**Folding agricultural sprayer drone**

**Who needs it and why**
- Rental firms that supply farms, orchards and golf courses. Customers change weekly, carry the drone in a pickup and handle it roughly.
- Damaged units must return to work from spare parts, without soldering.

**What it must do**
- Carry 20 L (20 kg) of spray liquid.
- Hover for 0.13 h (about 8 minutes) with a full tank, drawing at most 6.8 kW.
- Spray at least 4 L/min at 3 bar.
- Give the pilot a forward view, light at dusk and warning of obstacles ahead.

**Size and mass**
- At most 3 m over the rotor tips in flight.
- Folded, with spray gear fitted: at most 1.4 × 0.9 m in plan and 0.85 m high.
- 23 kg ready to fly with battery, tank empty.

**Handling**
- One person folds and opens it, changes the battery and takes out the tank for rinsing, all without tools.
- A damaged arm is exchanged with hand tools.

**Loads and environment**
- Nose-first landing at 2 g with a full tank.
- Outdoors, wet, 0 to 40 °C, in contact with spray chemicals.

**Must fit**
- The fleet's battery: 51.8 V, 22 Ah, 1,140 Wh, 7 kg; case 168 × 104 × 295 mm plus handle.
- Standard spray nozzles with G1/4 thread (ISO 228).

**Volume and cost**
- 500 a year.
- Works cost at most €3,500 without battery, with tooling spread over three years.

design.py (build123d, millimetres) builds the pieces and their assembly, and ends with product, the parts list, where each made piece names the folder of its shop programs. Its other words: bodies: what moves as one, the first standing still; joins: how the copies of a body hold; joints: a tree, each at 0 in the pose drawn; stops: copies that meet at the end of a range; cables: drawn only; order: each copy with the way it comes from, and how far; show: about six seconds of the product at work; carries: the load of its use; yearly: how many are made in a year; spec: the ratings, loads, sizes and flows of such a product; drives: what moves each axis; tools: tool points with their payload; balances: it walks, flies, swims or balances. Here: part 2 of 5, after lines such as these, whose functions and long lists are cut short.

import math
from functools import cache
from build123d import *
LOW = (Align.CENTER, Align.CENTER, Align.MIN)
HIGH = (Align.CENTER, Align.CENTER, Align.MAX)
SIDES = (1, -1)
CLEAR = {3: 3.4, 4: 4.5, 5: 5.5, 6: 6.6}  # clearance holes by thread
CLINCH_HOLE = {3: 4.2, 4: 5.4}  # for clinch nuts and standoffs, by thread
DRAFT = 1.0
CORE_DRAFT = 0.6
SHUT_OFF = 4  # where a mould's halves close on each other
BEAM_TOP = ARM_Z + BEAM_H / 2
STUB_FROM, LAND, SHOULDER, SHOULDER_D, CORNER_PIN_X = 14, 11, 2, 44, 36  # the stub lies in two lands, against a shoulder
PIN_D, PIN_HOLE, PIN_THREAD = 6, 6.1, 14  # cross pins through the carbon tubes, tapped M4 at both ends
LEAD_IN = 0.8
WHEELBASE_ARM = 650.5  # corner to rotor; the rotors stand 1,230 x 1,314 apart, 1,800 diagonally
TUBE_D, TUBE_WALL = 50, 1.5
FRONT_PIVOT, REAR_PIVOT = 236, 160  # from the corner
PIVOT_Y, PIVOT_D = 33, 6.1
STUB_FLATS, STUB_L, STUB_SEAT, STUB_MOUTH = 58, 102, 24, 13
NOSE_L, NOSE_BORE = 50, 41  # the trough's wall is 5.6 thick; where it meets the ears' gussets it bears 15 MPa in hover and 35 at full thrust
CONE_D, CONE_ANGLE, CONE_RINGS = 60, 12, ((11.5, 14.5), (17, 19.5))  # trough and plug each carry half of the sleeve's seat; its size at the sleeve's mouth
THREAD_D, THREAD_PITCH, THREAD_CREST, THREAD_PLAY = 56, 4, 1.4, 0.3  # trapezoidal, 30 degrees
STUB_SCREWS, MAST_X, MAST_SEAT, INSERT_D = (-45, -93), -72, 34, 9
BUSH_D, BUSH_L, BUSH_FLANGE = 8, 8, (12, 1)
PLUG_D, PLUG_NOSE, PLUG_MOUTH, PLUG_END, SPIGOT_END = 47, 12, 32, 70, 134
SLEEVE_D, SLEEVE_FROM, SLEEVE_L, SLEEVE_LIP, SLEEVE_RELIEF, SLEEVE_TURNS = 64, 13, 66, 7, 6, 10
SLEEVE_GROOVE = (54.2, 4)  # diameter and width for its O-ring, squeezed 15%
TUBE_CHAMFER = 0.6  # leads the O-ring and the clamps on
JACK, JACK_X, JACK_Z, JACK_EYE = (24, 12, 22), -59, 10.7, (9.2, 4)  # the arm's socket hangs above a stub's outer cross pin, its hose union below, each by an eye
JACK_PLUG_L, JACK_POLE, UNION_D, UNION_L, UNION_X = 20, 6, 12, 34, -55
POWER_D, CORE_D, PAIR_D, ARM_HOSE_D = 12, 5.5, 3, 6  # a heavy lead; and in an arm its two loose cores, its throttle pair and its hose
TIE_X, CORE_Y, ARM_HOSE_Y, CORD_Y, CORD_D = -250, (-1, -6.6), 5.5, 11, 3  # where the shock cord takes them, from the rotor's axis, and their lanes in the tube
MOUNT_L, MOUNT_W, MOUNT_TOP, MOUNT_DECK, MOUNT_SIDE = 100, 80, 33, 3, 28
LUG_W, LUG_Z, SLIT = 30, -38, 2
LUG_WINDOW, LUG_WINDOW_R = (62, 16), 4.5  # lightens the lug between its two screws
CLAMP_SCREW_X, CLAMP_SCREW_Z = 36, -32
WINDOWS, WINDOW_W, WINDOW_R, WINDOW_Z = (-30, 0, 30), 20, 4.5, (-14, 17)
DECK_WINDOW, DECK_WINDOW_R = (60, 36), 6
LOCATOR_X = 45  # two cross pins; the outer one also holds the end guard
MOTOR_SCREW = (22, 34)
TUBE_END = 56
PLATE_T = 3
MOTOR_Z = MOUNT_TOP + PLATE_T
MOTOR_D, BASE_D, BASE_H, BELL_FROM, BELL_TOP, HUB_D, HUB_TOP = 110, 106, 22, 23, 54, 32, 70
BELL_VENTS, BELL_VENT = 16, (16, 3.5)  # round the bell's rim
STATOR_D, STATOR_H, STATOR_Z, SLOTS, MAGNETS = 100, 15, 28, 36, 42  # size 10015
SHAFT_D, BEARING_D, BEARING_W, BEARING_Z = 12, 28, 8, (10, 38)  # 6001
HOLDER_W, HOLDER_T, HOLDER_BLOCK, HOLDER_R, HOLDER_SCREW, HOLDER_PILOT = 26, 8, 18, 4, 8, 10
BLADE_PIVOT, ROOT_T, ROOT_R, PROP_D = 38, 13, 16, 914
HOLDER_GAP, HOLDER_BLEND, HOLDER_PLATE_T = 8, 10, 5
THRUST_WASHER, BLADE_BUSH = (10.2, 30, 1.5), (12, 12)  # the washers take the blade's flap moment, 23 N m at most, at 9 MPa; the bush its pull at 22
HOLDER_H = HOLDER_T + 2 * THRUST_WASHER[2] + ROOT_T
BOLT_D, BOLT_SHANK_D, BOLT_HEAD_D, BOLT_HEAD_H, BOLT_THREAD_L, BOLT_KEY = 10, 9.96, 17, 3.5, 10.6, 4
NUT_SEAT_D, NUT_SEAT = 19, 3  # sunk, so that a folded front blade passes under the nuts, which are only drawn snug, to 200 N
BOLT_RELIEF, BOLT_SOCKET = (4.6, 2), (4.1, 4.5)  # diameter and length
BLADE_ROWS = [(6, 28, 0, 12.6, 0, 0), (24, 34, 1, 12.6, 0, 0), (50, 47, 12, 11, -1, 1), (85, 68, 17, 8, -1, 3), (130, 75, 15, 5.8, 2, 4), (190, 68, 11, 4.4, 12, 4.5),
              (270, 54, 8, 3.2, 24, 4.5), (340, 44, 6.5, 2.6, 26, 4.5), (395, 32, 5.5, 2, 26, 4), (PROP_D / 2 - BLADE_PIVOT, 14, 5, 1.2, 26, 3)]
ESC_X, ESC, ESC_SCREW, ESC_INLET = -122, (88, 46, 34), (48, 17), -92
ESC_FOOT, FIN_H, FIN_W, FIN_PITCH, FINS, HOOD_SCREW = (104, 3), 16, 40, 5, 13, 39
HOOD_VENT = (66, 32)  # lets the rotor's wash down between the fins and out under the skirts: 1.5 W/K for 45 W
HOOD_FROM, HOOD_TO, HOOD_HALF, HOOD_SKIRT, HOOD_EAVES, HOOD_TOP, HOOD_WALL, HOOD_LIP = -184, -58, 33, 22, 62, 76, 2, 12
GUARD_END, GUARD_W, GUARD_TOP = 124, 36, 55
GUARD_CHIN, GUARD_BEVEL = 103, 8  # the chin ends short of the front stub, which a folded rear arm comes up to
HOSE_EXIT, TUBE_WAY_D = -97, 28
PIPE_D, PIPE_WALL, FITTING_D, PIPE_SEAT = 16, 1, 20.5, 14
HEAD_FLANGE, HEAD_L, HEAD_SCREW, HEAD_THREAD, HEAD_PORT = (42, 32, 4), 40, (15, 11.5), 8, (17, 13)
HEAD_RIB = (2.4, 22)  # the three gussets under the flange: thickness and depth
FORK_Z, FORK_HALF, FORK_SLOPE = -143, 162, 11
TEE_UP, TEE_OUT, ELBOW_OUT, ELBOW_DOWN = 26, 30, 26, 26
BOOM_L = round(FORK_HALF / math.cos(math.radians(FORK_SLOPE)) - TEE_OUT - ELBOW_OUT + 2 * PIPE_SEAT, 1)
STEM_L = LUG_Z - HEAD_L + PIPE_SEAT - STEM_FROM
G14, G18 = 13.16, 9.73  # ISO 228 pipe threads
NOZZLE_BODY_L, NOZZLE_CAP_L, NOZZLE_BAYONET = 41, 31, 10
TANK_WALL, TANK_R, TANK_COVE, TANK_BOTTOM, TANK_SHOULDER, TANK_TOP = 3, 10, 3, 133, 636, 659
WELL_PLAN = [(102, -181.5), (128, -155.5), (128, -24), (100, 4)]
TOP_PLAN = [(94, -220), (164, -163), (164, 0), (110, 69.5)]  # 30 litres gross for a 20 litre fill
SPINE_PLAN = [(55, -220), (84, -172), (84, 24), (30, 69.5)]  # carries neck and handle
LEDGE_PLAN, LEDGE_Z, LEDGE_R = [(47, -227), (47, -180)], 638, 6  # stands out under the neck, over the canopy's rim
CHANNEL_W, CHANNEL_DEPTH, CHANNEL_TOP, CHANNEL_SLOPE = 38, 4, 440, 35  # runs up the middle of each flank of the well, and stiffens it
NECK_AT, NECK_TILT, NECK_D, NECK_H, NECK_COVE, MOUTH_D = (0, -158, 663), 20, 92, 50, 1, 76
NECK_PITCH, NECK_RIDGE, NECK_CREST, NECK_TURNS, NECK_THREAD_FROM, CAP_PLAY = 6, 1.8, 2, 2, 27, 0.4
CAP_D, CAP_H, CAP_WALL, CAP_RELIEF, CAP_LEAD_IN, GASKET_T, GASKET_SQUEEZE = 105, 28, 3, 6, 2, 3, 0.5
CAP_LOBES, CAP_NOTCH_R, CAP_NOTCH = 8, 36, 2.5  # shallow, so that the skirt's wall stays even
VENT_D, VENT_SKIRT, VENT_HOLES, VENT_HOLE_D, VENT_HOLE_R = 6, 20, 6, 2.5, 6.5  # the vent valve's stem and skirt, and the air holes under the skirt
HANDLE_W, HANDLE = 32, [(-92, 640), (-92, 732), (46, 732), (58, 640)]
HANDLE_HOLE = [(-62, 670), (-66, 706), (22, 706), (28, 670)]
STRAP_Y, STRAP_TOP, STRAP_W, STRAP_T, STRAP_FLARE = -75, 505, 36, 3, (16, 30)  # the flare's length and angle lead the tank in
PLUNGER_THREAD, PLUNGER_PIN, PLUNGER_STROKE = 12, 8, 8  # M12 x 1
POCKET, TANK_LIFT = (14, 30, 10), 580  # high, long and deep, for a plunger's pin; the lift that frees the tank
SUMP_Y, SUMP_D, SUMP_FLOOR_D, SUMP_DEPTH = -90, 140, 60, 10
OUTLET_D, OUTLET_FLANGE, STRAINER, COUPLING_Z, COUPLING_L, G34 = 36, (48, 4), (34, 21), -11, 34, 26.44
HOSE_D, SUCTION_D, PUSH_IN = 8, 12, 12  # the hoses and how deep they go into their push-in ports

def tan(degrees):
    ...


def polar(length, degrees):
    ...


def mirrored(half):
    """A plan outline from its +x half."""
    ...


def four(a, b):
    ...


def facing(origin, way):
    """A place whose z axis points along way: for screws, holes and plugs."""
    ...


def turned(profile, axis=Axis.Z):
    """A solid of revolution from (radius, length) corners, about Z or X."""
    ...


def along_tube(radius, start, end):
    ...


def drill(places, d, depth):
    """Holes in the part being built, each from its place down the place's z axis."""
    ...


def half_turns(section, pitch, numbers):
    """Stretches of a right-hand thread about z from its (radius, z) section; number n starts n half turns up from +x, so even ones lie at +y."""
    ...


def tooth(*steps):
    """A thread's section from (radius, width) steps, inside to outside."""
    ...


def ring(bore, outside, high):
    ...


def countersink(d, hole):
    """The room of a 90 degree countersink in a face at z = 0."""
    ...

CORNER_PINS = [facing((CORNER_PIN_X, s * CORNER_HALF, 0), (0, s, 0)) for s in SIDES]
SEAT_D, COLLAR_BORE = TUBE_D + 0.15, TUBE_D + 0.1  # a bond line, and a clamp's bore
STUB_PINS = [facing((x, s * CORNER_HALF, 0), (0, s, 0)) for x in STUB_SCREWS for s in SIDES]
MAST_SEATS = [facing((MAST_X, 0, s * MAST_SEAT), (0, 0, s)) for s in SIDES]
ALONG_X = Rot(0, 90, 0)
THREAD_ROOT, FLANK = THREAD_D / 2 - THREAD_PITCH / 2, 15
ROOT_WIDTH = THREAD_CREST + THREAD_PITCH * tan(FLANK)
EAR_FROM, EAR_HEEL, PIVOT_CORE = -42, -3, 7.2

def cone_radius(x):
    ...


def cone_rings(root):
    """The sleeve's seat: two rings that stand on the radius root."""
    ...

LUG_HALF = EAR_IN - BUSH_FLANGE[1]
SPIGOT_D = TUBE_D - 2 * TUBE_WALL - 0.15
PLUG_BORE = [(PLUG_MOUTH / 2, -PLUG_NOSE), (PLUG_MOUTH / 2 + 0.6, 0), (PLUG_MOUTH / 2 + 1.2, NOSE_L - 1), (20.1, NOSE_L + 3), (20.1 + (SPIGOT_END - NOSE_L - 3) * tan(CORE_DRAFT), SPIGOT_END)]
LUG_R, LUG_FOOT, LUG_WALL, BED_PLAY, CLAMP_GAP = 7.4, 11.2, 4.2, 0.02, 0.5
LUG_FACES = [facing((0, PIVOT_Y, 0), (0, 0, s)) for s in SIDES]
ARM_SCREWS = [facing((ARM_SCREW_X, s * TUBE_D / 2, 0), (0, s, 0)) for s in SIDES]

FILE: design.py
@cache
def hinge_plug_moulding():
    """The moving half: it beds in the trough and carries the other half of thread and cone, which stands a gap off the trough's edges, so that the sleeve can draw the two together."""
    r, back, bed = PLUG_D / 2, PLUG_D / 2 - 1.2, [(NOSE_BORE / 2 + (x + STUB_MOUTH) * tan(CORE_DRAFT) - BED_PLAY, x) for x in (0, NOSE_L + 0.05)]
    neck = [(back, NOSE_L + 0.05), (back, NOSE_L + 1), (r, NOSE_L + 4), (r, PLUG_END - 2.5), (THREAD_ROOT - 0.1, PLUG_END - 2), (THREAD_ROOT - 0.1, PLUG_END)]
    collar = [(THREAD_ROOT - 0.1, NOSE_L + 0.05), (THREAD_ROOT - 0.1, NOSE_L + 2), (back, NOSE_L + 2.5)]

    def ribs(numbers):
        return [ALONG_X * rib for rib in half_turns(tooth((back - 0.5, ROOT_WIDTH + 0.45), (THREAD_ROOT, ROOT_WIDTH), (THREAD_D / 2, THREAD_CREST)), THREAD_PITCH, numbers)]

    with BuildPart() as p:
        add(turned([(0, LUG_FOOT - 1), (NOSE_BORE / 2, LUG_FOOT - 1), (back, CONE_RINGS[0][0]), neck[0], (0, neck[0][1])], Axis.X))
        add([*cone_rings(back - 0.5), *ribs(range(math.ceil(CONE_RINGS[1][1] / 2) + 2, NOSE_L // 2, 2))])
        for s in SIDES:
            split(bisect_by=Plane((0, CLAMP_GAP, s * NOSE_BORE / 2), z_dir=(0, 1, -s * tan(DRAFT))))
        with BuildPart():
            with BuildSketch():
                Polygon(*mirrored([(LUG_FOOT, 4), (LUG_R - 0.2, PIVOT_Y)]), align=None)
            extrude(amount=LUG_HALF, both=True, taper=CORE_DRAFT)
            with BuildSketch():
                Polygon(*mirrored([(LUG_FOOT - LUG_WALL, 3), (LUG_R + 1 - LUG_WALL, PIVOT_Y - LUG_R + 0.4)]), align=None)
            extrude(amount=LUG_HALF, both=True, taper=-CORE_DRAFT, mode=Mode.SUBTRACT)
            with Locations(*LUG_FACES):
                Cone(LUG_R, LUG_R - LUG_HALF * tan(CORE_DRAFT), LUG_HALF, align=LOW)
        add(turned([(0, -PLUG_NOSE), (bed[0][0] - 2, -PLUG_NOSE), *bed, *neck, (SPIGOT_D / 2, PLUG_END), (SPIGOT_D / 2, SPIGOT_END - 2), (SPIGOT_D / 2 - 0.6, SPIGOT_END), (0, SPIGOT_END)], Axis.X))
        add(split(turned([(0, collar[0][1]), *collar, (0, collar[-1][1])], Axis.X), bisect_by=Plane.XZ, keep=Keep.TOP, mode=Mode.PRIVATE))
        add(ribs(range(NOSE_L // 2 + 1, PLUG_END // 2 - 1)))
        add(turned([(0, -PLUG_NOSE), *PLUG_BORE, (0, SPIGOT_END)], Axis.X), mode=Mode.SUBTRACT)
        for s in SIDES:
            split(bisect_by=Plane((-PLUG_NOSE + 0.1, 0, 0), z_dir=(1, 0, -s * tan(DRAFT))))
        with Locations(*LUG_FACES):
            Cone(PIVOT_CORE / 2, PIVOT_CORE / 2 + LUG_HALF * tan(CORE_DRAFT), LUG_HALF, align=LOW, mode=Mode.SUBTRACT)
    return p.part


@cache
def make_hinge_plug():
    with BuildPart() as p:
        add(hinge_plug_moulding())
        drill([Pos(0, PIVOT_Y, LUG_HALF)], BUSH_D, 2 * LUG_HALF)
        drill(ARM_SCREWS, PIN_HOLE, 8)
    return p.part


@cache
def make_pivot_bush():
    """Its flange lies on z = 0; 0.06 larger than its hole until it is pressed in."""
    (flange, thick), r = BUSH_FLANGE, BUSH_D / 2 + 0.03
    return turned([(3.03, thick), (flange / 2 - 0.4, thick), (flange / 2, thick - 0.4), (flange / 2, 0), (r, 0), (r, thick + 0.5 - BUSH_L), (r - 0.3, thick - BUSH_L), (3.03, thick - BUSH_L)])


SLEEVE_BANDS, SLEEVE_WAIST, SLEEVE_LIP_D, SLEEVE_CONE_L = (8, SLEEVE_L - 10), SLEEVE_D - 3.2, TUBE_D + 0.6, 8
SLEEVE_MINOR, SLEEVE_MAJOR, SLEEVE_TIP = 2 * (THREAD_ROOT + 0.1 + THREAD_PLAY), THREAD_D + 2 * THREAD_PLAY, THREAD_CREST + THREAD_PLAY
SLEEVE_THREAD_L = SLEEVE_L - SLEEVE_LIP - SLEEVE_RELIEF
SLEEVE_CONE = [(CONE_D / 2, 0), (cone_radius(SLEEVE_FROM + SLEEVE_CONE_L - 0.5), SLEEVE_CONE_L - 0.5), (SLEEVE_MINOR / 2, SLEEVE_CONE_L)]


@cache
def make_lock_sleeve():
    """Its thread draws the cone in its mouth onto trough and plug and wedges them together; the lip stays 2 mm off the plug, for wear.
    An O-ring on the tube keeps it from shaking loose. Drawn along z from its mouth."""
    r, waist, minor, major = SLEEVE_D / 2, SLEEVE_WAIST / 2, SLEEVE_MINOR / 2, SLEEVE_MAJOR / 2
    groove = tooth((minor - 0.5, SLEEVE_TIP + 2 * (major - minor + 0.5) * tan(FLANK)), (major, SLEEVE_TIP))
    with BuildPart() as p:
        add(turned([*SLEEVE_CONE[::-1], (r - 0.8, 0), (r, 0.8), (r, SLEEVE_BANDS[0]), (waist, SLEEVE_BANDS[0] + 4), (waist, SLEEVE_BANDS[1] - 4), (r, SLEEVE_BANDS[1]), (r, SLEEVE_L - 3),
                    (r - 3, SLEEVE_L), (SLEEVE_LIP_D / 2, SLEEVE_L), (SLEEVE_LIP_D / 2, SLEEVE_L - SLEEVE_LIP), (major + 0.1, SLEEVE_L - SLEEVE_LIP), (major + 0.1, SLEEVE_THREAD_L),
                    (minor, SLEEVE_THREAD_L)]))
        with Locations((0, 0, SLEEVE_L - SLEEVE_LIP / 2)):
            Cylinder(SLEEVE_GROOVE[0] / 2, SLEEVE_GROOVE[1], mode=Mode.SUBTRACT)
        for stretch in half_turns(groove, THREAD_PITCH, range((SLEEVE_FROM + SLEEVE_CONE_L) // 2 - 2, (SLEEVE_FROM + SLEEVE_THREAD_L) // 2 + 1)):
            add(Pos(0, 0, -SLEEVE_FROM) * stretch, mode=Mode.SUBTRACT)
    return p.part


def carbon_tube(start, end):
    with BuildPart() as p:
        with BuildSketch(Plane.YZ.offset(start)):
            Circle(TUBE_D / 2)
            Circle(TUBE_D / 2 - TUBE_WALL, mode=Mode.SUBTRACT)
        extrude(amount=end - start)
        chamfer(edges().filter_by(GeomType.CIRCLE).group_by(SortBy.RADIUS)[-1], TUBE_CHAMFER)
    return p.part


@cache
def stub_tube(pivot):
    with BuildPart() as p:
        add(carbon_tube(STUB_FROM - pivot, -STUB_SEAT))
        drill([*STUB_PINS, *[Pos(-pivot, 0, 0) * at for at in CORNER_PINS]], PIN_HOLE, 10)
        drill(MAST_SEATS, 8.5, 14)
    return p.part


TUBE_WAYS = [Pos(ESC_INLET - 3, 0, 0), Pos(HOSE_EXIT, 0, 0) * Rot(180, 0, 0)]  # for the controller's lead with its plug, and for the hose


@cache
def make_tube_grommet():
    """As it lies in the tube's wall; its origin is on the tube's axis."""
    r, bore = TUBE_WAY_D / 2, TUBE_D / 2 - TUBE_WALL
    with BuildPart() as p:
        for radius, inner, outer in ((r + 2, TUBE_D / 2, TUBE_D / 2 + 1.2), (r, bore, TUBE_D / 2), (r + 0.7, bore - 1.2, bore)):
            with BuildPart():
                Cylinder(radius, TUBE_D, align=LOW)
                add(along_tube(outer, -20, 20), mode=Mode.INTERSECT)
                add(along_tube(inner, -20, 20), mode=Mode.SUBTRACT)
        Cylinder(r - 1.5, TUBE_D, align=LOW, mode=Mode.SUBTRACT)
    return p.part


@cache
def arm_tube(pivot):
    """Its origin is on the rotor's axis."""
    with BuildPart() as p:
        add(carbon_tube(pivot - WHEELBASE_ARM + PLUG_END, TUBE_END))
        drill([at * Pos(0, 0, TUBE_D / 2) for at in TUBE_WAYS], TUBE_WAY_D, 8)
        drill([*LOCATORS, *[Pos(pivot - WHEELBASE_ARM, 0, 0) * at for at in ARM_SCREWS]], PIN_HOLE, 8)
    return p.part


def make_front_stub():
    return stub_tube(FRONT_PIVOT)


def make_rear_stub():
    return stub_tube(REAR_PIVOT)


def make_front_arm_tube():
    return arm_tube(FRONT_PIVOT)


def make_rear_arm_tube():
    return arm_tube(REAR_PIVOT)


# Where an arm's lead and hose part from the frame's. All three are drawn in the stub's axes.

JACK_MOUTH = JACK_X + JACK[2]


def jack_body(start, length):
    """Two cut corners key it."""
    with BuildPart() as p:
        with BuildSketch(Plane.YZ.offset(start)):
            with Locations((0, JACK_Z)):
                Rectangle(*JACK[:2])
            chamfer(vertices().group_by(Axis.Y)[-1], 3.5)
        extrude(amount=length)
    return p.part


def jack_eye(y, up):
    """A lug round the cross pin, on the body above (1) or below (-1) it."""
    with BuildPart() as p:
        with BuildSketch(Plane.XZ.offset(-y)):
            with Locations((STUB_SCREWS[0], 0)):
                Circle(JACK_EYE[0] / 2)
                with Locations((0, up * 3)):
                    Rectangle(JACK_EYE[0], 6)
                Circle(PIN_HOLE / 2, mode=Mode.SUBTRACT)
        extrude(amount=JACK_EYE[1] / 2, both=True)
    return p.part


JACK_CONTACTS = [facing((JACK_MOUTH, s * JACK_POLE, JACK_Z), (1, 0, 0)) for s in SIDES]


@cache
def make_root_socket():
    with BuildPart() as p:
        add([jack_body(JACK_X, JACK[2]), *[jack_eye(s * (JACK_EYE[1] + 0.2), 1) for s in SIDES]])
        drill(JACK_CONTACTS, 6, 11)
    return p.part


@cache
def make_root_plug():
    with BuildPart() as p:
        add(jack_body(JACK_MOUTH, JACK_PLUG_L))
        with Locations(*JACK_CONTACTS):
            Cylinder(3, 10, align=HIGH)
    return p.part


@cache
def make_hose_union():
    """Push-in union from the frame's 8 mm hose to the arm's 6 mm one."""
    r, end = UNION_D / 2, UNION_X + UNION_L
    with BuildPart() as p:
        add(Pos(0, 0, -JACK_Z) * turned([(HOSE_D / 2, UNION_X), (r, UNION_X), (r, end - 3), (r - 1.5, end - 2), (r - 1.5, end), (ARM_HOSE_D / 2, end), (ARM_HOSE_D / 2, end - PUSH_IN),
                                         (2.5, end - PUSH_IN), (2.5, UNION_X + PUSH_IN), (HOSE_D / 2, UNION_X + PUSH_IN)], Axis.X))
        add(jack_eye(0, -1))
    return p.part


@cache
def make_shock_cord():
    """As it lies stretched in a folded arm, from its eye on the mount's inner cross pin to its tie round cores and hose. 110 long when free, it pulls with 6 N or more."""
    low, high = CORE_Y[1] - CORE_D / 2, ARM_HOSE_Y + ARM_HOSE_D / 2
    with BuildPart() as p:
        with BuildSketch(Plane.YZ.offset(TIE_X)):
            with Locations(((low + high) / 2, 1)):
                RectangleRounded(high - low + 4, 12, 5.5)
                RectangleRounded(high - low, 8.4, 3.5, mode=Mode.SUBTRACT)
        extrude(amount=2.4, both=True)
        with BuildSketch(Plane.YZ.offset(TIE_X - 2)):
            with Locations((CORD_Y, 0)):
                Circle(CORD_D / 2)
        extrude(amount=-LOCATOR_X - TIE_X - 2)
        with BuildSketch(Plane.XZ.offset(-CORD_Y)):
            with Locations((-LOCATOR_X, 0)):
                Circle(5.5)
                Circle(PIN_HOLE / 2, mode=Mode.SUBTRACT)
        extrude(amount=2, both=True)
    return p.part


# Motor mount

LOCATORS = [facing((i * LOCATOR_X, j * MOUNT_SIDE, 0), (0, j, 0)) for i in (-1, 1) for j in SIDES]
PINCH_SCREWS = [facing((s * CLAMP_SCREW_X, LUG_W / 2, CLAMP_SCREW_Z), (0, 1, 0)) for s in SIDES]
HEAD_TAPS = [facing((x, y, LUG_Z), (0, 0, -1)) for x, y in four(*HEAD_SCREW)]


@cache
def mount_section(bore=COLLAR_BORE):
    """A collar with a deck on top and a lug below, which is slit afterwards."""
    under = MOUNT_TOP - MOUNT_DECK
    with BuildSketch() as s:
        Rectangle(LUG_W, -LUG_Z, align=(Align.CENTER, Align.MAX))
        Circle(MOUNT_SIDE)
        Polygon(*mirrored([(MOUNT_SIDE, -6), (MOUNT_SIDE, under), (MOUNT_W / 2, under), (MOUNT_W / 2, MOUNT_TOP)]), align=None)
        Circle(bore / 2, mode=Mode.SUBTRACT)
        for i in SIDES:
            Polygon((i * 25.5, 12), (i * 25.5, 30), (i * 5, 30), (i * 5, 27.5), (i * 17.5, 22), align=None, mode=Mode.SUBTRACT)
    return s.sketch


@cache
def make_motor_mount():
    with BuildPart() as p:
        extrude(Plane.YZ * mount_section(), amount=MOUNT_L / 2, both=True)
        add(facing((-MOUNT_L / 2, 0, 0), (-1, 0, 0)) * countersink(COLLAR_BORE + 2 * LEAD_IN, COLLAR_BORE), mode=Mode.SUBTRACT)
        Box(MOUNT_L, SLIT, -LUG_Z, align=HIGH, mode=Mode.SUBTRACT)
        with BuildSketch(Plane.XZ):
            with Locations(*[(x, sum(WINDOW_Z) / 2) for x in WINDOWS]):
                RectangleRounded(WINDOW_W, WINDOW_Z[1] - WINDOW_Z[0], WINDOW_R)
        extrude(amount=MOUNT_W / 2, both=True, mode=Mode.SUBTRACT)
        with BuildSketch(Plane.XY.offset(MOUNT_TOP)):
            RectangleRounded(*DECK_WINDOW, DECK_WINDOW_R)
        extrude(amount=-MOUNT_TOP, mode=Mode.SUBTRACT)
        with BuildSketch():
            RectangleRounded(*LUG_WINDOW, LUG_WINDOW_R)
        extrude(amount=LUG_Z, mode=Mode.SUBTRACT)
        drill([Pos(x, y, MOUNT_TOP) for x, y in four(*MOTOR_SCREW)], CLEAR[4], MOUNT_DECK)
        drill(PINCH_SCREWS, CLEAR[4], LUG_W / 2)
        drill(PINCH_SCREWS, 4, LUG_W)
        drill(HEAD_TAPS, 3, HEAD_THREAD)
        drill(LOCATORS, PIN_HOLE, 5)
    return p.part


ESC_SCREWS = [(ESC_X + s * ESC_SCREW[0], s * ESC_SCREW[1]) for s in SIDES]
HOOD_SCREWS = [(ESC_X + s * HOOD_SCREW, 0) for s in SIDES]


@cache
def make_motor_plate():
    """Lies between mount and motor, and carries the controller."""
    half = HOOD_HALF - HOOD_WALL - 6
    with BuildPart() as p:
        with BuildSketch():
            Polygon(*[(y, x) for x, y in mirrored([(half, HOOD_FROM + 6), (half, -56), (MOUNT_W / 2, -44), (MOUNT_W / 2, 44)])], align=None)
            fillet(vertices(), 5)
            with Locations(*four(*MOTOR_SCREW)):
                Circle(CLEAR[4] / 2, mode=Mode.SUBTRACT)
            with Locations(*ESC_SCREWS):
                Circle(CLINCH_HOLE[3] / 2, mode=Mode.SUBTRACT)
            with Locations((ESC_INLET, 0)):
                Circle(TUBE_WAY_D / 2, mode=Mode.SUBTRACT)
            with Locations((ESC_X - 16, 0)):
                RectangleRounded(48, 28, 8, mode=Mode.SUBTRACT)
            RectangleRounded(72, 52, 14, mode=Mode.SUBTRACT)
        extrude(amount=PLATE_T)
    return p.part


def faceted(faces, inset=0.0):
    """The convex solid behind faces, each (point, outward normal), set in by inset."""
    with BuildPart() as p:
        Box(3000, 3000, 3000)
        for point, normal in faces:
            normal = Vector(normal).normalized()
            split(bisect_by=Plane(Vector(point) - normal * inset, z_dir=normal), keep=Keep.BOTTOM)
    return p.part


LIP_Z = 14  # lower edge of the lip that the band straps to the tube


def hood_form(inset):
    sides = [f for s in SIDES for f in (((0, s * HOOD_HALF, HOOD_SKIRT), (0, s, tan(3))), ((0, s * (HOOD_HALF - 2), HOOD_EAVES), (0, s, 0.8)))]
    ends = [((HOOD_FROM, 0, HOOD_SKIRT), (-1, 0, tan(3))), ((HOOD_TO, 0, HOOD_SKIRT), (1, 0, tan(3))), ((HOOD_TO - 2, 0, HOOD_EAVES - 4), (1, 0, 0.8))]
    return faceted([*sides, *ends, ((0, 0, HOOD_TOP), (0, 0, 1)), ((0, 0, LIP_Z - 2 * inset), (0, 0, -1))], inset)


@cache
def hood_outside():
    with BuildPart() as p:
        add(hood_form(0))
        add(along_tube(TUBE_D / 2 + HOOD_WALL, HOOD_FROM - HOOD_LIP, HOOD_FROM + 1.5))
        split(bisect_by=Plane.XY.offset(LIP_Z))
        split(bisect_by=Plane((HOOD_FROM - HOOD_LIP, 0, LIP_Z), z_dir=(1, 0, -tan(SHUT_OFF))))
    return p.part


@cache
def make_controller_hood():
    with BuildPart() as p:
        add(hood_outside())
        add([hood_form(HOOD_WALL), along_tube(TUBE_D / 2, HOOD_FROM - 20, HOOD_FROM + 8)], mode=Mode.SUBTRACT)
        with BuildSketch(Plane.YZ.offset(HOOD_TO + 1)):
            Polygon(*mirrored([(HOOD_HALF - 3, LIP_Z), (HOOD_HALF - 6, 54)]), align=None)
        extrude(amount=-8, mode=Mode.SUBTRACT)
        with BuildSketch(Plane.XZ):
            Polygon((HOOD_FROM + 4, LIP_Z), (HOOD_FROM + 12, HOOD_SKIRT), (HOOD_TO + 2, HOOD_SKIRT), (HOOD_TO + 2, LIP_Z), align=None)
        extrude(amount=HOOD_HALF + 2, both=True, mode=Mode.SUBTRACT)
        with Locations(*[(x, y, MOTOR_Z + ESC[2]) for x, y in HOOD_SCREWS]):
            Cone(3.4, 3.7, HOOD_TOP - MOTOR_Z - ESC[2] - 1, align=LOW)
        drill([Pos(x, y, HOOD_TOP) for x, y in HOOD_SCREWS], CLEAR[3], 8)
        with BuildSketch(Plane.XY.offset(HOOD_TOP)):
            with Locations((ESC_X, 0)):
                RectangleRounded(*HOOD_VENT, 5)
        extrude(amount=-HOOD_WALL, mode=Mode.SUBTRACT)
    return p.part


@cache
def make_band_clamp():
    """Stainless band 9 x 0.6, opened to go on, and drawn tight round the tube and the hood's lip by the worm in its housing."""
    def girth(grow):
        with BuildSketch() as s:
            with BuildLine():
                inner, outer = TUBE_D / 2 + grow, TUBE_D / 2 + HOOD_WALL + grow
                CenterArc((0, 0), outer, 28, 124)
                CenterArc((0, 0), inner, 178, 184)
                Line(polar(outer, 152), polar(inner, 178))
                Line(polar(inner, 2), polar(outer, 28))
            make_face()
        return Plane.YZ * s.sketch

    with BuildPart() as p:
        extrude(girth(0.6), amount=4.5, both=True)
        with Locations((0, 0, -TUBE_D / 2)):
            Box(9, 14, 4, align=HIGH)
        with Locations((0, 0, -TUBE_D / 2 - 0.6)):
            Box(7.8, 14, 2.8, align=HIGH, mode=Mode.SUBTRACT)  # the worm is left out
        extrude(girth(0), amount=5, both=True, mode=Mode.SUBTRACT)
    return p.part


GUARD_PLUG = 20
GUARD_PINS = [facing((s * TUBE_D / 2, 0, LOCATOR_X - TUBE_END), (s, 0, 0)) for s in SIDES]


@cache
def end_guard_moulding():
    """Closes the tube and fends the motor off; drawn along z from the tube's end, with y up."""
    top, chin, wall = GUARD_END - TUBE_END, GUARD_CHIN - TUBE_END, 2.5
    with BuildPart() as p:
        with BuildSketch():
            Circle(TUBE_D / 2 + 1)
            RectangleRounded(GUARD_W + 4, GUARD_TOP + 1, 4, align=(Align.CENTER, Align.MIN))
        extrude(amount=wall)
        Cone(SPIGOT_D / 2 - GUARD_PLUG * tan(CORE_DRAFT), SPIGOT_D / 2, GUARD_PLUG, align=HIGH)
        Cone(SPIGOT_D / 2 - wall + 0.2, SPIGOT_D / 2 - wall, GUARD_PLUG, align=HIGH, mode=Mode.SUBTRACT)
        with BuildPart():
            for y, length, size in ((5, chin, (GUARD_W, 3.4)), (GUARD_TOP - 2, top, (GUARD_W, 3.8))):
                with BuildSketch(Plane.XY.offset(wall)):
                    with Locations((0, y)):
                        Rectangle(*size)
                extrude(amount=length - wall, taper=CORE_DRAFT)
            with BuildSketch(Plane.XY.offset(wall)):
                with Locations((0, (GUARD_TOP + 3) / 2)):
                    with GridLocations(GUARD_W - 12, 1, 2, 1):
                        Rectangle(3.6, GUARD_TOP - 7)
            extrude(amount=top - wall - 5, taper=CORE_DRAFT)
            with BuildSketch(Plane.YZ):
                Polygon((6.5, chin - 6), (20, chin - 6), (33, top - 4), (6.5, top), align=None)
            extrude(amount=GUARD_W, both=True, mode=Mode.SUBTRACT)
            with Locations((0, 0, chin)):
                Box(GUARD_W, 16, top, align=LOW, mode=Mode.SUBTRACT)
            with BuildSketch(Plane.XZ):
                for s in SIDES:
                    Polygon((s * (GUARD_W / 2 - GUARD_BEVEL), chin), (s * GUARD_W, chin), (s * GUARD_W, chin - GUARD_BEVEL - GUARD_W / 2), align=None)
            extrude(amount=-7, mode=Mode.SUBTRACT)
    return p.part


@cache
def make_end_guard():
    """The mount's outer cross pin holds it. With it off, mount, lock sleeve and O-ring slide off the tube."""
    with BuildPart() as p:
        add(end_guard_moulding())
        drill(GUARD_PINS, PIN_HOLE, 8)
    return p.part


# Motor 10015, 100 rpm/V; z from the face that it stands on

@cache
def make_motor_base():
    with BuildPart() as p:
        add(turned([(12.5, 9), (12.5, 10), (BEARING_D / 2, 10), (BEARING_D / 2, 18), (12.5, 18), (12.5, 38), (BEARING_D / 2, 38), (BEARING_D / 2, 46), (17, 46), (17, STATOR_Z),
                    (19, STATOR_Z), (19, 25), (16.5, 22), (16.5, 8), (20, 3), (BASE_D / 2 - 1.6, 3), (BASE_D / 2 - 1.6, BASE_H - 2), (BASE_D / 2 - 1.6, BASE_H), (MOTOR_D / 2, BASE_H),
                    (MOTOR_D / 2, BASE_H - 2.5), (BASE_D / 2, BASE_H - 3.5), (BASE_D / 2, 2), (BASE_D / 2 - 2, 0), (12.5, 0)]))
        with Locations(*four(*MOTOR_SCREW)):
            Cylinder(5, 10, align=LOW)
        drill([Pos(x, y, 10) for x, y in four(*MOTOR_SCREW)], 4, 10)
        with BuildSketch():
            with PolarLocations(36, 6):
                Circle(10)
            with Locations(*four(*MOTOR_SCREW)):
                Circle(7, mode=Mode.SUBTRACT)
        extrude(amount=3, mode=Mode.SUBTRACT)
        drill([facing((-BASE_D / 2, y, 11), (-1, 0, 0)) for y in (-9, 0, 9)], 6, 5)
    return p.part


@cache
def make_motor_stator():
    """Laminations with their 36 coils."""
    with BuildPart() as p:
        with BuildSketch(Plane.XY.offset(STATOR_Z)):
            Circle(STATOR_D / 2)
            Circle(17, mode=Mode.SUBTRACT)
            with PolarLocations(STATOR_D / 2 - 6, SLOTS):
                Rectangle(13, 1.6, mode=Mode.SUBTRACT)
            with PolarLocations(26.5, 6):
                SlotOverall(21, 12, rotation=90, mode=Mode.SUBTRACT)
        extrude(amount=STATOR_H)
        with Locations((0, 0, STATOR_Z + STATOR_H / 2)):
            with PolarLocations(STATOR_D / 2 - 7, SLOTS, start_angle=180 / SLOTS):
                Box(10, 4.8, STATOR_H + 7)
    return p.part


@cache
def make_motor_rotor():
    """Bell, magnets, shaft, and the retainer under the lower bearing that carries the thrust."""
    r = MOTOR_D / 2
    with BuildPart() as p:
        add(turned([(0, 4), (SHAFT_D / 2, 4), (SHAFT_D / 2, BEARING_Z[1] + BEARING_W), (8, BEARING_Z[1] + BEARING_W), (8, 49), (HUB_D / 2, 49), (24, BELL_TOP - 2.5), (r - 2, BELL_TOP - 2.5),
                    (r - 2, BELL_FROM), (r, BELL_FROM), (r, BELL_TOP - 1), (r - 1, BELL_TOP), (HUB_D / 2, BELL_TOP), (HUB_D / 2, HUB_TOP),
                    (HOLDER_PILOT / 2 - 0.02, HUB_TOP), (HOLDER_PILOT / 2 - 0.02, HUB_TOP + 4), (HOLDER_PILOT / 2 - 0.5, HUB_TOP + 4.5), (0, HUB_TOP + 4.5)]))
        with Locations((0, 0, BEARING_Z[0])):
            Cylinder(8, 4, align=HIGH)
        with Locations((0, 0, STATOR_Z + STATOR_H / 2)):
            with PolarLocations(STATOR_D / 2 + 2, MAGNETS):
                Box(3, 6, STATOR_H)
        with Locations((0, 0, BELL_TOP - 3)):
            with PolarLocations(r - 1, BELL_VENTS):
                Box(6, *BELL_VENT, align=HIGH, mode=Mode.SUBTRACT)
        with BuildSketch(Plane.XY.offset(BELL_TOP)):
            with PolarLocations(39, 8):
                SlotOverall(21, 14, rotation=90)
        extrude(amount=-4, mode=Mode.SUBTRACT)
        drill([Pos(x, y, HUB_TOP) for x, y in four(HOLDER_SCREW, HOLDER_SCREW)], 4, 12)
    return p.part


@cache
def make_motor_controller():
    """Potted in a finned case with two feet; its origin is the middle of its underside."""
    with BuildPart() as p:
        for length, high in ((ESC[0], ESC[2] - FIN_H), ESC_FOOT):
            with BuildSketch():
                RectangleRounded(length, ESC[1], 4)
            extrude(amount=high)
        with Locations((0, 0, ESC[2] - FIN_H)):
            with GridLocations(FIN_PITCH, 1, FINS, 1):
                Box(1.2, FIN_W, FIN_H, align=LOW)
            with Locations(*[(x - ESC_X, y) for x, y in HOOD_SCREWS]):
                Cylinder(4, FIN_H, align=LOW)
        drill([Pos(x - ESC_X, y, ESC[2]) for x, y in HOOD_SCREWS], 3, 9)
        drill([Pos(x - ESC_X, y, ESC_FOOT[1]) for x, y in ESC_SCREWS], CLEAR[3], ESC_FOOT[1])
    return p.part


# Propeller

@cache
def holder_outline():
    """Its ends are as large as the blades' roots."""
    with BuildSketch() as s:
        Rectangle(2 * BLADE_PIVOT, HOLDER_W)
        with GridLocations(2 * BLADE_PIVOT, 1, 2, 1):
            Circle(ROOT_R)
        fillet([v for v in vertices() if abs(abs(v.Y) - HOLDER_W / 2) < 0.01], HOLDER_BLEND)
    return s.sketch


@cache
def make_blade_holder():
    """Four posts carry the plate and stop the blades' swing."""
    with BuildPart() as p:
        extrude(holder_outline(), amount=HOLDER_T)
        with BuildSketch():
            RectangleRounded(2 * HOLDER_BLOCK, HOLDER_W, HOLDER_R)
            for turn in (0, 90):
                Rectangle(2 * HOLDER_BLOCK, HOLDER_GAP, rotation=turn, mode=Mode.SUBTRACT)
        extrude(amount=HOLDER_H)
        drill([Pos(0, 0, HOLDER_H)], HOLDER_PILOT, HOLDER_H)
        drill([Pos(x, y, HOLDER_H) for x, y in four(HOLDER_SCREW, HOLDER_SCREW)], CLEAR[4], HOLDER_H)
        drill([Pos(s * BLADE_PIVOT, 0, HOLDER_T) for s in SIDES], BOLT_D, HOLDER_T)
        drill([facing((s * BLADE_PIVOT, 0, 0), (0, 0, -1)) for s in SIDES], NUT_SEAT_D, NUT_SEAT)
    return p.part


@cache
def make_holder_plate():
    with BuildPart() as p:
        with BuildSketch():
            add(holder_outline())
            with Locations(*four(HOLDER_SCREW, HOLDER_SCREW)):
                Circle(CLEAR[4] / 2, mode=Mode.SUBTRACT)
            with GridLocations(2 * BLADE_PIVOT, 1, 2, 1):
                Circle(BOLT_D / 2, mode=Mode.SUBTRACT)
        extrude(amount=HOLDER_PLATE_T)
    return p.part


BOLT_SHANK = HOLDER_H + HOLDER_PLATE_T - NUT_SEAT - 1  # it ends inside the holder, so that the nut sets the blade's friction


@cache
def make_blade_bolt():
    """A shoulder bolt M6, quenched and tempered, yield 750 MPa. The blade's 3.2 kN bend its shank between plate and holder at 115 MPa; 135 if it took the flap moment too."""
    r, end, neck, relief = BOLT_SHANK_D / 2, -BOLT_SHANK - BOLT_THREAD_L, BOLT_RELIEF[0] / 2, -BOLT_SHANK - BOLT_RELIEF[1]
    with BuildPart() as p:
        add(turned([(0, end), (2.4, end), (3, end + 0.6), (3, relief), (neck, relief), (neck, -BOLT_SHANK), (r - 0.25, -BOLT_SHANK), (r, 0.25 - BOLT_SHANK), (r, 0), (BOLT_HEAD_D / 2, 0),
                    (BOLT_HEAD_D / 2, BOLT_HEAD_H - 1), (BOLT_HEAD_D / 2 - 1, BOLT_HEAD_H), (0, BOLT_HEAD_H)]))
        with BuildSketch(Plane.XY.offset(BOLT_HEAD_H)):
            RegularPolygon(BOLT_KEY / 2, 6, major_radius=False)
        extrude(amount=-BOLT_HEAD_H, mode=Mode.SUBTRACT)
        drill([Pos(0, 0, BOLT_HEAD_H)], *BOLT_SOCKET)
    return p.part


@cache
def blade(hand):
    """Along +x from its bolt. hand 1 turns anticlockwise seen from above, with its leading edge toward +y."""
    foil = [(0.6, -0.02), (0.3, 0.38), (0, 0.58), (-0.25, 0.52), (-0.37, 0.26), (-0.4, 0), (-0.36, -0.22), (-0.2, -0.4), (0.05, -0.38), (0.35, -0.24), (0.6, -0.16)]
    with BuildPart() as p:
        for x, chord, pitch, thick, drop, camber in BLADE_ROWS:
            with BuildSketch(Plane.YZ.offset(x)):
                with BuildLine():
                    section = [((a - 0.1 * (x < 30)) * chord, (b - 0.09) * thick + camber / 100 * chord * (4 * (a + 0.4) * (0.6 - a) - 0.7)) for a, b in foil]
                    points = [Vector(-hand * a, b).rotate(Axis.Z, hand * pitch) - (0, drop) for a, b in section]
                    Spline(*points)
                    Line(points[-1], points[0])
                make_face()
        loft()
        Cylinder(ROOT_R, ROOT_T)
        Cylinder(BLADE_BUSH[0] / 2, ROOT_T, mode=Mode.SUBTRACT)
    return p.part


@cache
def make_blade_bush():
    """0.04 larger than its hole until it is pressed in."""
    r, half = BLADE_BUSH[0] / 2 + 0.02, BLADE_BUSH[1] / 2
    return turned([(BOLT_D / 2 + 0.01, -half), (r - 0.3, -half), (r, 0.6 - half), (r, half - 0.6), (r - 0.3, half), (BOLT_D / 2 + 0.01, half)])


def make_blade_ccw():
    return blade(1)


def make_blade_cw():
    return blade(-1)


# Nozzle hangers

PIPE_SEAT_D, PASSAGE_D = PIPE_D + 0.1, 13.4


def pipe_socket(mouth, floor):
    """The room for a pipe that enters along -z at mouth, and the passage on from it down to floor."""
    seat = mouth - PIPE_SEAT
    return turned([(0, floor), (PASSAGE_D / 2 - (seat - floor) * tan(DRAFT), floor), (PASSAGE_D / 2, seat), (PIPE_SEAT_D / 2, seat),
                   (PIPE_SEAT_D / 2 + PIPE_SEAT * tan(CORE_DRAFT), mouth), (0, mouth)])


HEAD_INLET = facing((-HEAD_PORT[0], 0, -HEAD_PORT[1]), (-1, 0, 0))


PORT_CORE = HEAD_INLET * Pos(0, 0, -14) * Solid.make_cone(4.1, 4.3, 14)


@cache
def hanger_head_moulding():
    """Screws under the mount; the hose enters its side at G1/8."""
    with BuildPart() as p:
        with BuildSketch():
            RectangleRounded(*HEAD_FLANGE[:2], 5)
        extrude(amount=-HEAD_FLANGE[2], taper=DRAFT)
        Cone(FITTING_D / 2, FITTING_D / 2 + HEAD_L * tan(CORE_DRAFT), HEAD_L, align=HIGH)
        for turn, reach in ((0, HEAD_FLANGE[0] / 2 - 1), (90, HEAD_FLANGE[1] / 2 - 0.5), (-90, HEAD_FLANGE[1] / 2 - 0.5)):
            for z, length, thick in ((-HEAD_FLANGE[2], reach, HEAD_RIB[0]), (-HEAD_RIB[1], FITTING_D / 2 - 0.5, HEAD_RIB[0] - 0.6)):
                with BuildSketch(Plane.XY.offset(z)):
                    Rectangle(length, thick, rotation=turn, align=(Align.MIN, Align.CENTER))
            loft()
        with BuildSketch(Plane.YZ.offset(-HEAD_PORT[0])):
            with BuildLine():
                Polyline((-7.5, -HEAD_PORT[1]), (-7.7, -1), (7.7, -1), (7.5, -HEAD_PORT[1]))
                CenterArc((0, -HEAD_PORT[1]), 7.5, 180, 180)
            make_face()
        extrude(amount=12)
        with BuildSketch():
            with Locations((-12.4, 0)):
                RectangleRounded(5, 11, 1.5)
        extrude(amount=-6.2, taper=2, mode=Mode.SUBTRACT)
        add([Rot(180, 0, 0) * pipe_socket(HEAD_L, HEAD_FLANGE[2] - 1), PORT_CORE], mode=Mode.SUBTRACT)
        with BuildSketch():  # slots, so that the mount's slit can close
            with Locations(*four(*HEAD_SCREW)):
                SlotOverall(CLEAR[3] + 1, CLEAR[3], rotation=90)
        extrude(amount=-HEAD_FLANGE[2], taper=-CORE_DRAFT, mode=Mode.SUBTRACT)
    return p.part


@cache
def make_hanger_head():
    with BuildPart() as p:
        add(hanger_head_moulding())
        drill([HEAD_INLET], G18, 14)
    return p.part


TEE_LEGS = [(facing((0, 0, 0), (0, 0, 1)), TEE_UP), *[(facing((0, 0, 0), (0, s * polar(1, FORK_SLOPE)[0], -polar(1, FORK_SLOPE)[1])), TEE_OUT) for s in SIDES]]
ELBOW_LEG = facing((0, 0, 0), (0, -polar(1, FORK_SLOPE)[0], polar(1, FORK_SLOPE)[1]))
ELBOW_TOP, SEAL_SEAT = 13, (17, 1.15)  # the nozzle's O-ring is squeezed 23%

ELBOW_BORE = [(0, 10), (5.5, 10), (5.85, SEAL_SEAT[1] - ELBOW_DOWN), (SEAL_SEAT[0] / 2, SEAL_SEAT[1] - ELBOW_DOWN), (SEAL_SEAT[0] / 2, -ELBOW_DOWN), (0, -ELBOW_DOWN)]
ELBOW_MOUTH, ELBOW_THREAD = facing((0, 0, -ELBOW_DOWN), (0, 0, -1)), 12
BARREL_D, BARREL_BORE, SOCKET_DRILL = 17.6, 12.8, 16.5
SOCKET_DEPTH = PIPE_SEAT - 0.3 * (SOCKET_DRILL - PIPE_D)  # the pipe centres itself in the drill's cone


def level(leg, length):
    """The level axis through the middle of a sloping socket, from the fitting's centre plane outward."""
    middle = (leg * Pos(0, 0, length - PIPE_SEAT / 2)).position
    return facing((0, 0, middle.Z), (0, middle.Y, 0))


def sloping_leg(leg, length):
    """A level barrel that ends in a sloping socket, still solid."""
    return [level(leg, length) * Solid.make_cylinder(BARREL_D / 2, length - PIPE_SEAT),
            leg * turned([(0, length - PIPE_SEAT - 3), (BARREL_D / 2 - 1.4, length - PIPE_SEAT - 3), (FITTING_D / 2, length - PIPE_SEAT - 1.5), (FITTING_D / 2, length), (0, length)])]


def level_core(leg, length):
    """Sloping sockets are cored level and drilled to their slope."""
    return level(leg, length) * Solid.make_cone(BARREL_BORE / 2, BARREL_BORE / 2 + 2 * length * tan(CORE_DRAFT), 2 * length)


def drilled_socket(leg, length):
    seat = length - SOCKET_DEPTH
    return leg * turned([(0, seat - 0.3 * SOCKET_DRILL), (SOCKET_DRILL / 2, seat), (SOCKET_DRILL / 2, length), (0, length)])


@cache
def fork_tee_moulding():
    with BuildPart() as p:
        add(turned([(0, -4), (BARREL_D / 2 - 0.2, -4), (BARREL_D / 2 - 0.2, TEE_UP - PIPE_SEAT - 4), (FITTING_D / 2, TEE_UP - PIPE_SEAT - 1), (FITTING_D / 2, TEE_UP), (0, TEE_UP)]))
        for leg in TEE_LEGS[1:]:
            add(sloping_leg(*leg))
        add([pipe_socket(TEE_UP, 0), *[level_core(*leg) for leg in TEE_LEGS[1:]]], mode=Mode.SUBTRACT)
    return p.part


@cache
def make_fork_tee():
    with BuildPart() as p:
        add(fork_tee_moulding())
        add([drilled_socket(*leg) for leg in TEE_LEGS[1:]], mode=Mode.SUBTRACT)
    return p.part


@cache
def fork_elbow_moulding():
    """Turns the pipe down into the nozzle's G1/4 thread."""
    with BuildPart() as p:
        add(turned([(0, -ELBOW_DOWN), (FITTING_D / 2, -ELBOW_DOWN), (FITTING_D / 2, 4 - ELBOW_DOWN), (FITTING_D / 2 - 0.5, 5 - ELBOW_DOWN), (FITTING_D / 2 - 0.5, ELBOW_TOP - 1),
                    (FITTING_D / 2 - 1.5, ELBOW_TOP), (0, ELBOW_TOP + 0.8)]))
        add(sloping_leg(ELBOW_LEG, ELBOW_OUT))
        add([level_core(ELBOW_LEG, ELBOW_OUT), turned(ELBOW_BORE)], mode=Mode.SUBTRACT)
    return p.part


@cache
def make_fork_elbow():
    with BuildPart() as p:
        add(fork_elbow_moulding())
        add(drilled_socket(ELBOW_LEG, ELBOW_OUT), mode=Mode.SUBTRACT)
        drill([ELBOW_MOUTH], G14, ELBOW_THREAD)
    return p.part


def make_hanger_stem():
    return ring(PIPE_D - 2 * PIPE_WALL, PIPE_D, STEM_L)


def make_fork_pipe():
    return ring(PIPE_D - 2 * PIPE_WALL, PIPE_D, BOOM_L)


@cache
def make_nozzle_body():
    """With its anti-drip diaphragm valve toward +y."""
    with BuildPart() as p:
        add(turned([(0, 9), (G14 / 2, 9), (G14 / 2, 0), (10.5, 0), (10.5, -6), (9, -7), (9, -NOZZLE_BODY_L - NOZZLE_BAYONET), (0, -NOZZLE_BODY_L - NOZZLE_BAYONET)]))
        with Locations((0, 0, -NOZZLE_BODY_L - 6)):
            Box(24, 6, 3)  # the bayonet's lugs
        with Locations(facing((0, 0, -21), (0, 1, 0))):
            Cylinder(12, 14, align=LOW)
            with Locations((0, 0, 12)):
                Cylinder(15, 15, align=LOW)
                Cylinder(9, 29, align=LOW)
                with PolarLocations(15.5, 6):
                    Box(5, 4, 15, align=LOW)
        drill([Pos(0, 0, 9)], 7, NOZZLE_BODY_L + NOZZLE_BAYONET + 9)
    return p.part


@cache
def make_nozzle_cap():
    """Bayonet cap with two wings."""
    with BuildPart() as p:
        add(turned([(7.5, 0), (12, 0), (15, -3), (15, -21), (11, -24), (10, -NOZZLE_CAP_L), (6, -NOZZLE_CAP_L), (6, -26), (7.5, -26)]))
        with Locations((0, 15, -18), (0, -15, -18)):
            Box(4, 10, 24)
        add(Pos(0, 0, NOZZLE_BODY_L) * make_nozzle_body(), mode=Mode.SUBTRACT)
    return p.part


@cache
def make_nozzle_tip():
    """Full cone, 0.6 L/min at 3 bar, with its strainer; the cap holds it by its flange."""
    top = NOZZLE_CAP_L - NOZZLE_BAYONET
    return turned([(3.5, top), (7.5, top), (7.5, NOZZLE_CAP_L - 26), (6, NOZZLE_CAP_L - 26), (6, 0), (5, -3), (2, -5), (0.7, -5), (0.7, -3.5), (3.5, 0)])


@cache
def make_hose_fitting():
    """Push-in fitting, G1/8 to 6 mm hose."""
    return turned([(2.5, -7), (G18 / 2, -7), (G18 / 2, 0), (7, 0), (7, 13), (4.5, 14), (4.5, 16), (5.5, 16), (5.5, 18), (ARM_HOSE_D / 2, 18), (ARM_HOSE_D / 2, 4), (2.5, 4)])


# Tank

NECK = Location(NECK_AT, (NECK_TILT, 0, 0))


def lump(plan, bottom, top, slope, inset, radius=TANK_R):
    """A block on a plan outline with rounded edges; slope, if any, is the run of the chamfer from its shoulder to its top."""
    corners = mirrored(plan)
    faces = [((0, 0, bottom), (0, 0, -1)), ((0, 0, top), (0, 0, 1))]
    for a, b in zip(corners, corners[1:] + corners[:1]):
        out = Vector(b[1] - a[1], a[0] - b[0]).normalized()
        faces.append(((*a, bottom), out))
        if slope:
            faces.append(((*a, TANK_SHOULDER), out * (top - TANK_SHOULDER) + Vector(0, 0, slope)))
    with BuildPart() as p:
        add(faceted(faces, radius))
        offset(amount=radius - inset, kind=Kind.ARC)
    return p.part


POCKETS = [Plane((s * TOP_PLAN[1][0], STRAP_Y, STRAP_TOP + (POCKET[0] - PLUNGER_PIN) / 2 - 0.5), x_dir=(0, s, 0), z_dir=(s, 0, 0)).location for s in SIDES]


def pocket(inset):
    """A blind dent in the tank's flank, from z = 0 down; the wall follows it unbroken."""
    with BuildPart() as p:
        with BuildSketch():
            SlotOverall(POCKET[1] + 2 * inset, POCKET[0] + 2 * inset)
        extrude(amount=-POCKET[2] - inset, taper=2)
        fillet(faces().sort_by(Axis.Z)[0].edges(), 2 + inset)
    return p.part


def channel(s, inset):
    """The room of the groove in one flank; the wall follows it."""
    flank, (run, rise) = s * WELL_PLAN[1][0], polar(1, CHANNEL_SLOPE)
    slopes = [((flank, SUMP_Y + j * CHANNEL_W / 2, 0), (-s * run, j * rise, 0)) for j in SIDES] + [((flank, 0, CHANNEL_TOP), (-s * run, 0, rise))]
    return faceted([*slopes, ((flank - s * CHANNEL_DEPTH, 0, 0), (-s, 0, 0)), ((flank + s, 0, 0), (s, 0, 0)), ((0, 0, 0), (0, 0, -1))], -inset)


@cache
def tank_form(inset):
    """The tank's outside, or with inset its inside."""
    with BuildPart() as handle:
        with BuildSketch(Plane.YZ):
            Polygon(*HANDLE, align=None)
            fillet(vertices().sort_by(Axis.Y)[-2:], 26)
            offset(amount=-inset) if inset else None
            with BuildSketch(mode=Mode.SUBTRACT):
                Polygon(*HANDLE_HOLE, align=None)
                fillet(vertices(), 11)
                offset(amount=inset) if inset else None
        extrude(amount=HANDLE_W / 2 - inset, both=True)
        fillet([e for s in SIDES for e in faces().sort_by(Axis.X)[-(s > 0)].edges() if e.bounding_box().max.Z > TANK_TOP], 8 - inset)
    r, rim = NECK_D / 2 - inset, 2 - 0.3 * inset
    with BuildPart() as p:
        add(lump(WELL_PLAN, TANK_BOTTOM, BEAM_TOP + 40, 0, inset))
        add(lump(TOP_PLAN, BEAM_TOP, TANK_TOP, 34, inset))
        shoulder = edges().filter_by_position(Axis.Z, BEAM_TOP + inset - 0.1, BEAM_TOP + inset + 0.1)
        fillet([e for e in shoulder if abs(e.center().X) < WELL_PLAN[1][0] + 1 and WELL_PLAN[0][1] - 1 < e.center().Y < WELL_PLAN[3][1] + 1], TANK_COVE + inset)
        add(lump(SPINE_PLAN, TANK_SHOULDER - 40, TANK_TOP, 0, inset))
        add(lump(LEDGE_PLAN, LEDGE_Z, TANK_TOP, 0, inset, LEDGE_R))
        with Locations((0, SUMP_Y, TANK_BOTTOM - SUMP_DEPTH + inset)):
            Cone(SUMP_FLOOR_D / 2, SUMP_D / 2, SUMP_DEPTH, align=LOW)
        add([*[at * pocket(inset) for at in POCKETS], *[channel(s, inset) for s in SIDES]], mode=Mode.SUBTRACT)
        add([handle.part, NECK * turned([(0, -32), (r, -32), (r, NECK_H - inset - rim), (r - rim, NECK_H - inset), (0, NECK_H - inset)])])
        top = max(faces().filter_by(Plane.XY).filter_by_position(Axis.Z, TANK_TOP - inset - 0.1, TANK_TOP - inset + 0.1), key=lambda f: f.area)
        fillet([e for w in top.inner_wires() for e in w.edges()], NECK_COVE + 0.8 * inset)
    return p.part


def foot_places():
    """Under the middle of each chamfer of the well, with +x outward."""
    corners = mirrored(WELL_PLAN)
    pairs = [(corners[k], corners[k + 1]) for k in (0, 2, 4, 6)]
    return [Location(((a[0] + b[0]) / 2, (a[1] + b[1]) / 2, TANK_BOTTOM), math.degrees(math.atan2(a[0] - b[0], b[1] - a[1]))) for a, b in pairs]


OUTLET = Pos(0, SUMP_Y, TANK_BOTTOM - SUMP_DEPTH)
STRAINER_AT = OUTLET * Pos(0, 0, -OUTLET_FLANGE[1])
COUPLING_AT = STRAINER_AT * Plane((0, STRAINER[0] / 2 + 8, COUPLING_Z), x_dir=(1, 0, 0), z_dir=(0, 1, 0)).location
CAP_SEAT = NECK_H + GASKET_T - GASKET_SQUEEZE


@cache
def tank_outside():
    ridge = tooth((NECK_D / 2 - 0.5, NECK_CREST + 2 * (NECK_RIDGE + 0.5) * tan(FLANK)), (NECK_D / 2 + NECK_RIDGE, NECK_CREST))
    with BuildPart() as p:
        add(tank_form(0))
        add([NECK * Pos(0, 0, NECK_THREAD_FROM) * Rot(0, 0, 90) * stretch for stretch in half_turns(ridge, NECK_PITCH, range(2 * NECK_TURNS))])
    return p.part


@cache
def make_tank():
    with BuildPart() as p:
        add(tank_outside())
        add(tank_form(TANK_WALL), mode=Mode.SUBTRACT)
        drill([NECK * Pos(0, 0, NECK_H)], MOUTH_D, TANK_WALL + 1)
        drill([OUTLET * Pos(0, 0, TANK_WALL)], OUTLET_D, TANK_WALL)
    return p.part


CAP_MINOR, CAP_MAJOR, CAP_TIP, CAP_SKIRT = NECK_D + 2 * CAP_PLAY, NECK_D + 2 * (NECK_RIDGE + CAP_PLAY), NECK_CREST + CAP_PLAY, CAP_H - CAP_WALL
CAP_GROOVE_FROM = NECK_THREAD_FROM - CAP_SEAT


@cache
def filler_cap_moulding():
    """z = 0 is the face that bears on the gasket."""
    with BuildPart() as p:
        with BuildSketch(Plane.XY.offset(-CAP_SKIRT)):
            Circle(CAP_D / 2)
            with PolarLocations(CAP_D / 2 + CAP_NOTCH_R - CAP_NOTCH, CAP_LOBES, start_angle=180 / CAP_LOBES):
                Circle(CAP_NOTCH_R, mode=Mode.SUBTRACT)
        extrude(amount=CAP_H, taper=CORE_DRAFT)
        Cone(CAP_MINOR / 2 - 0.1, CAP_MINOR / 2 - 0.1 - CAP_SKIRT * tan(CORE_DRAFT), CAP_SKIRT, align=HIGH, mode=Mode.SUBTRACT)
        with BuildSketch(Plane.XY.offset(CAP_WALL)):
            for r in (44, 17):
                Circle(r)
                Circle(r - 2, mode=Mode.SUBTRACT)
            with PolarLocations(29.5, 8):
                Rectangle(27, 2)
        extrude(amount=1.2)
        drill([Pos(0, 0, CAP_WALL)], VENT_D, CAP_WALL)
        drill([Pos(*polar(VENT_HOLE_R, n * 360 / VENT_HOLES), CAP_WALL) for n in range(VENT_HOLES)], VENT_HOLE_D, CAP_WALL)
    return p.part


@cache
def make_filler_cap():
    """Its thread runs out into a relief under the gasket's seat."""
    groove = tooth((CAP_MINOR / 2 - 0.5, CAP_TIP + (CAP_MAJOR - CAP_MINOR + 1) * tan(FLANK)), (CAP_MAJOR / 2, CAP_TIP))
    with BuildPart() as p:
        add(filler_cap_moulding())
        drill([Pos(0, 0, -GASKET_T)], CAP_MINOR, CAP_SKIRT)
        drill([Pos(0, 0, -GASKET_T)], CAP_MAJOR + 0.2, CAP_RELIEF)
        with Locations((0, 0, -CAP_SKIRT)):
            Cone(CAP_MINOR / 2 + CAP_LEAD_IN, CAP_MINOR / 2, CAP_LEAD_IN, align=LOW, mode=Mode.SUBTRACT)
        for stretch in half_turns(groove, NECK_PITCH, range(-1, 6)):
            add(Pos(0, 0, CAP_GROOVE_FROM) * Rot(0, 0, 90) * stretch, mode=Mode.SUBTRACT)
    return p.part


GASKET_D = (MOUTH_D + 1, CAP_MINOR + 0.1)  # 0.8 larger than its seat in the cap


def make_cap_gasket():
    return ring(*GASKET_D, GASKET_T)


@cache
def make_vent():
    """Its skirt lies inside the cap, over the air holes: the emptying tank draws it open at 5 mbar, and liquid presses it shut.
    A slit in the end of its hollow stem, shut as drawn, relieves a warm tank at 70 mbar."""
    r, skirt, under = VENT_D / 2, VENT_SKIRT / 2, -CAP_WALL
    return turned([(0, 3), (r - 0.8, 3), (r + 0.7, 0), (r, 0), (r, under - 1.2), (skirt - 3, under - 0.9), (skirt - 1, under + 0.15), (skirt, under + 0.15), (skirt, under - 0.4), (skirt - 3, under - 1.7),
                   (r + 1, under - 2.6), (1.2, under - 2.6), (1.2, 2.2), (0, 2.2)])
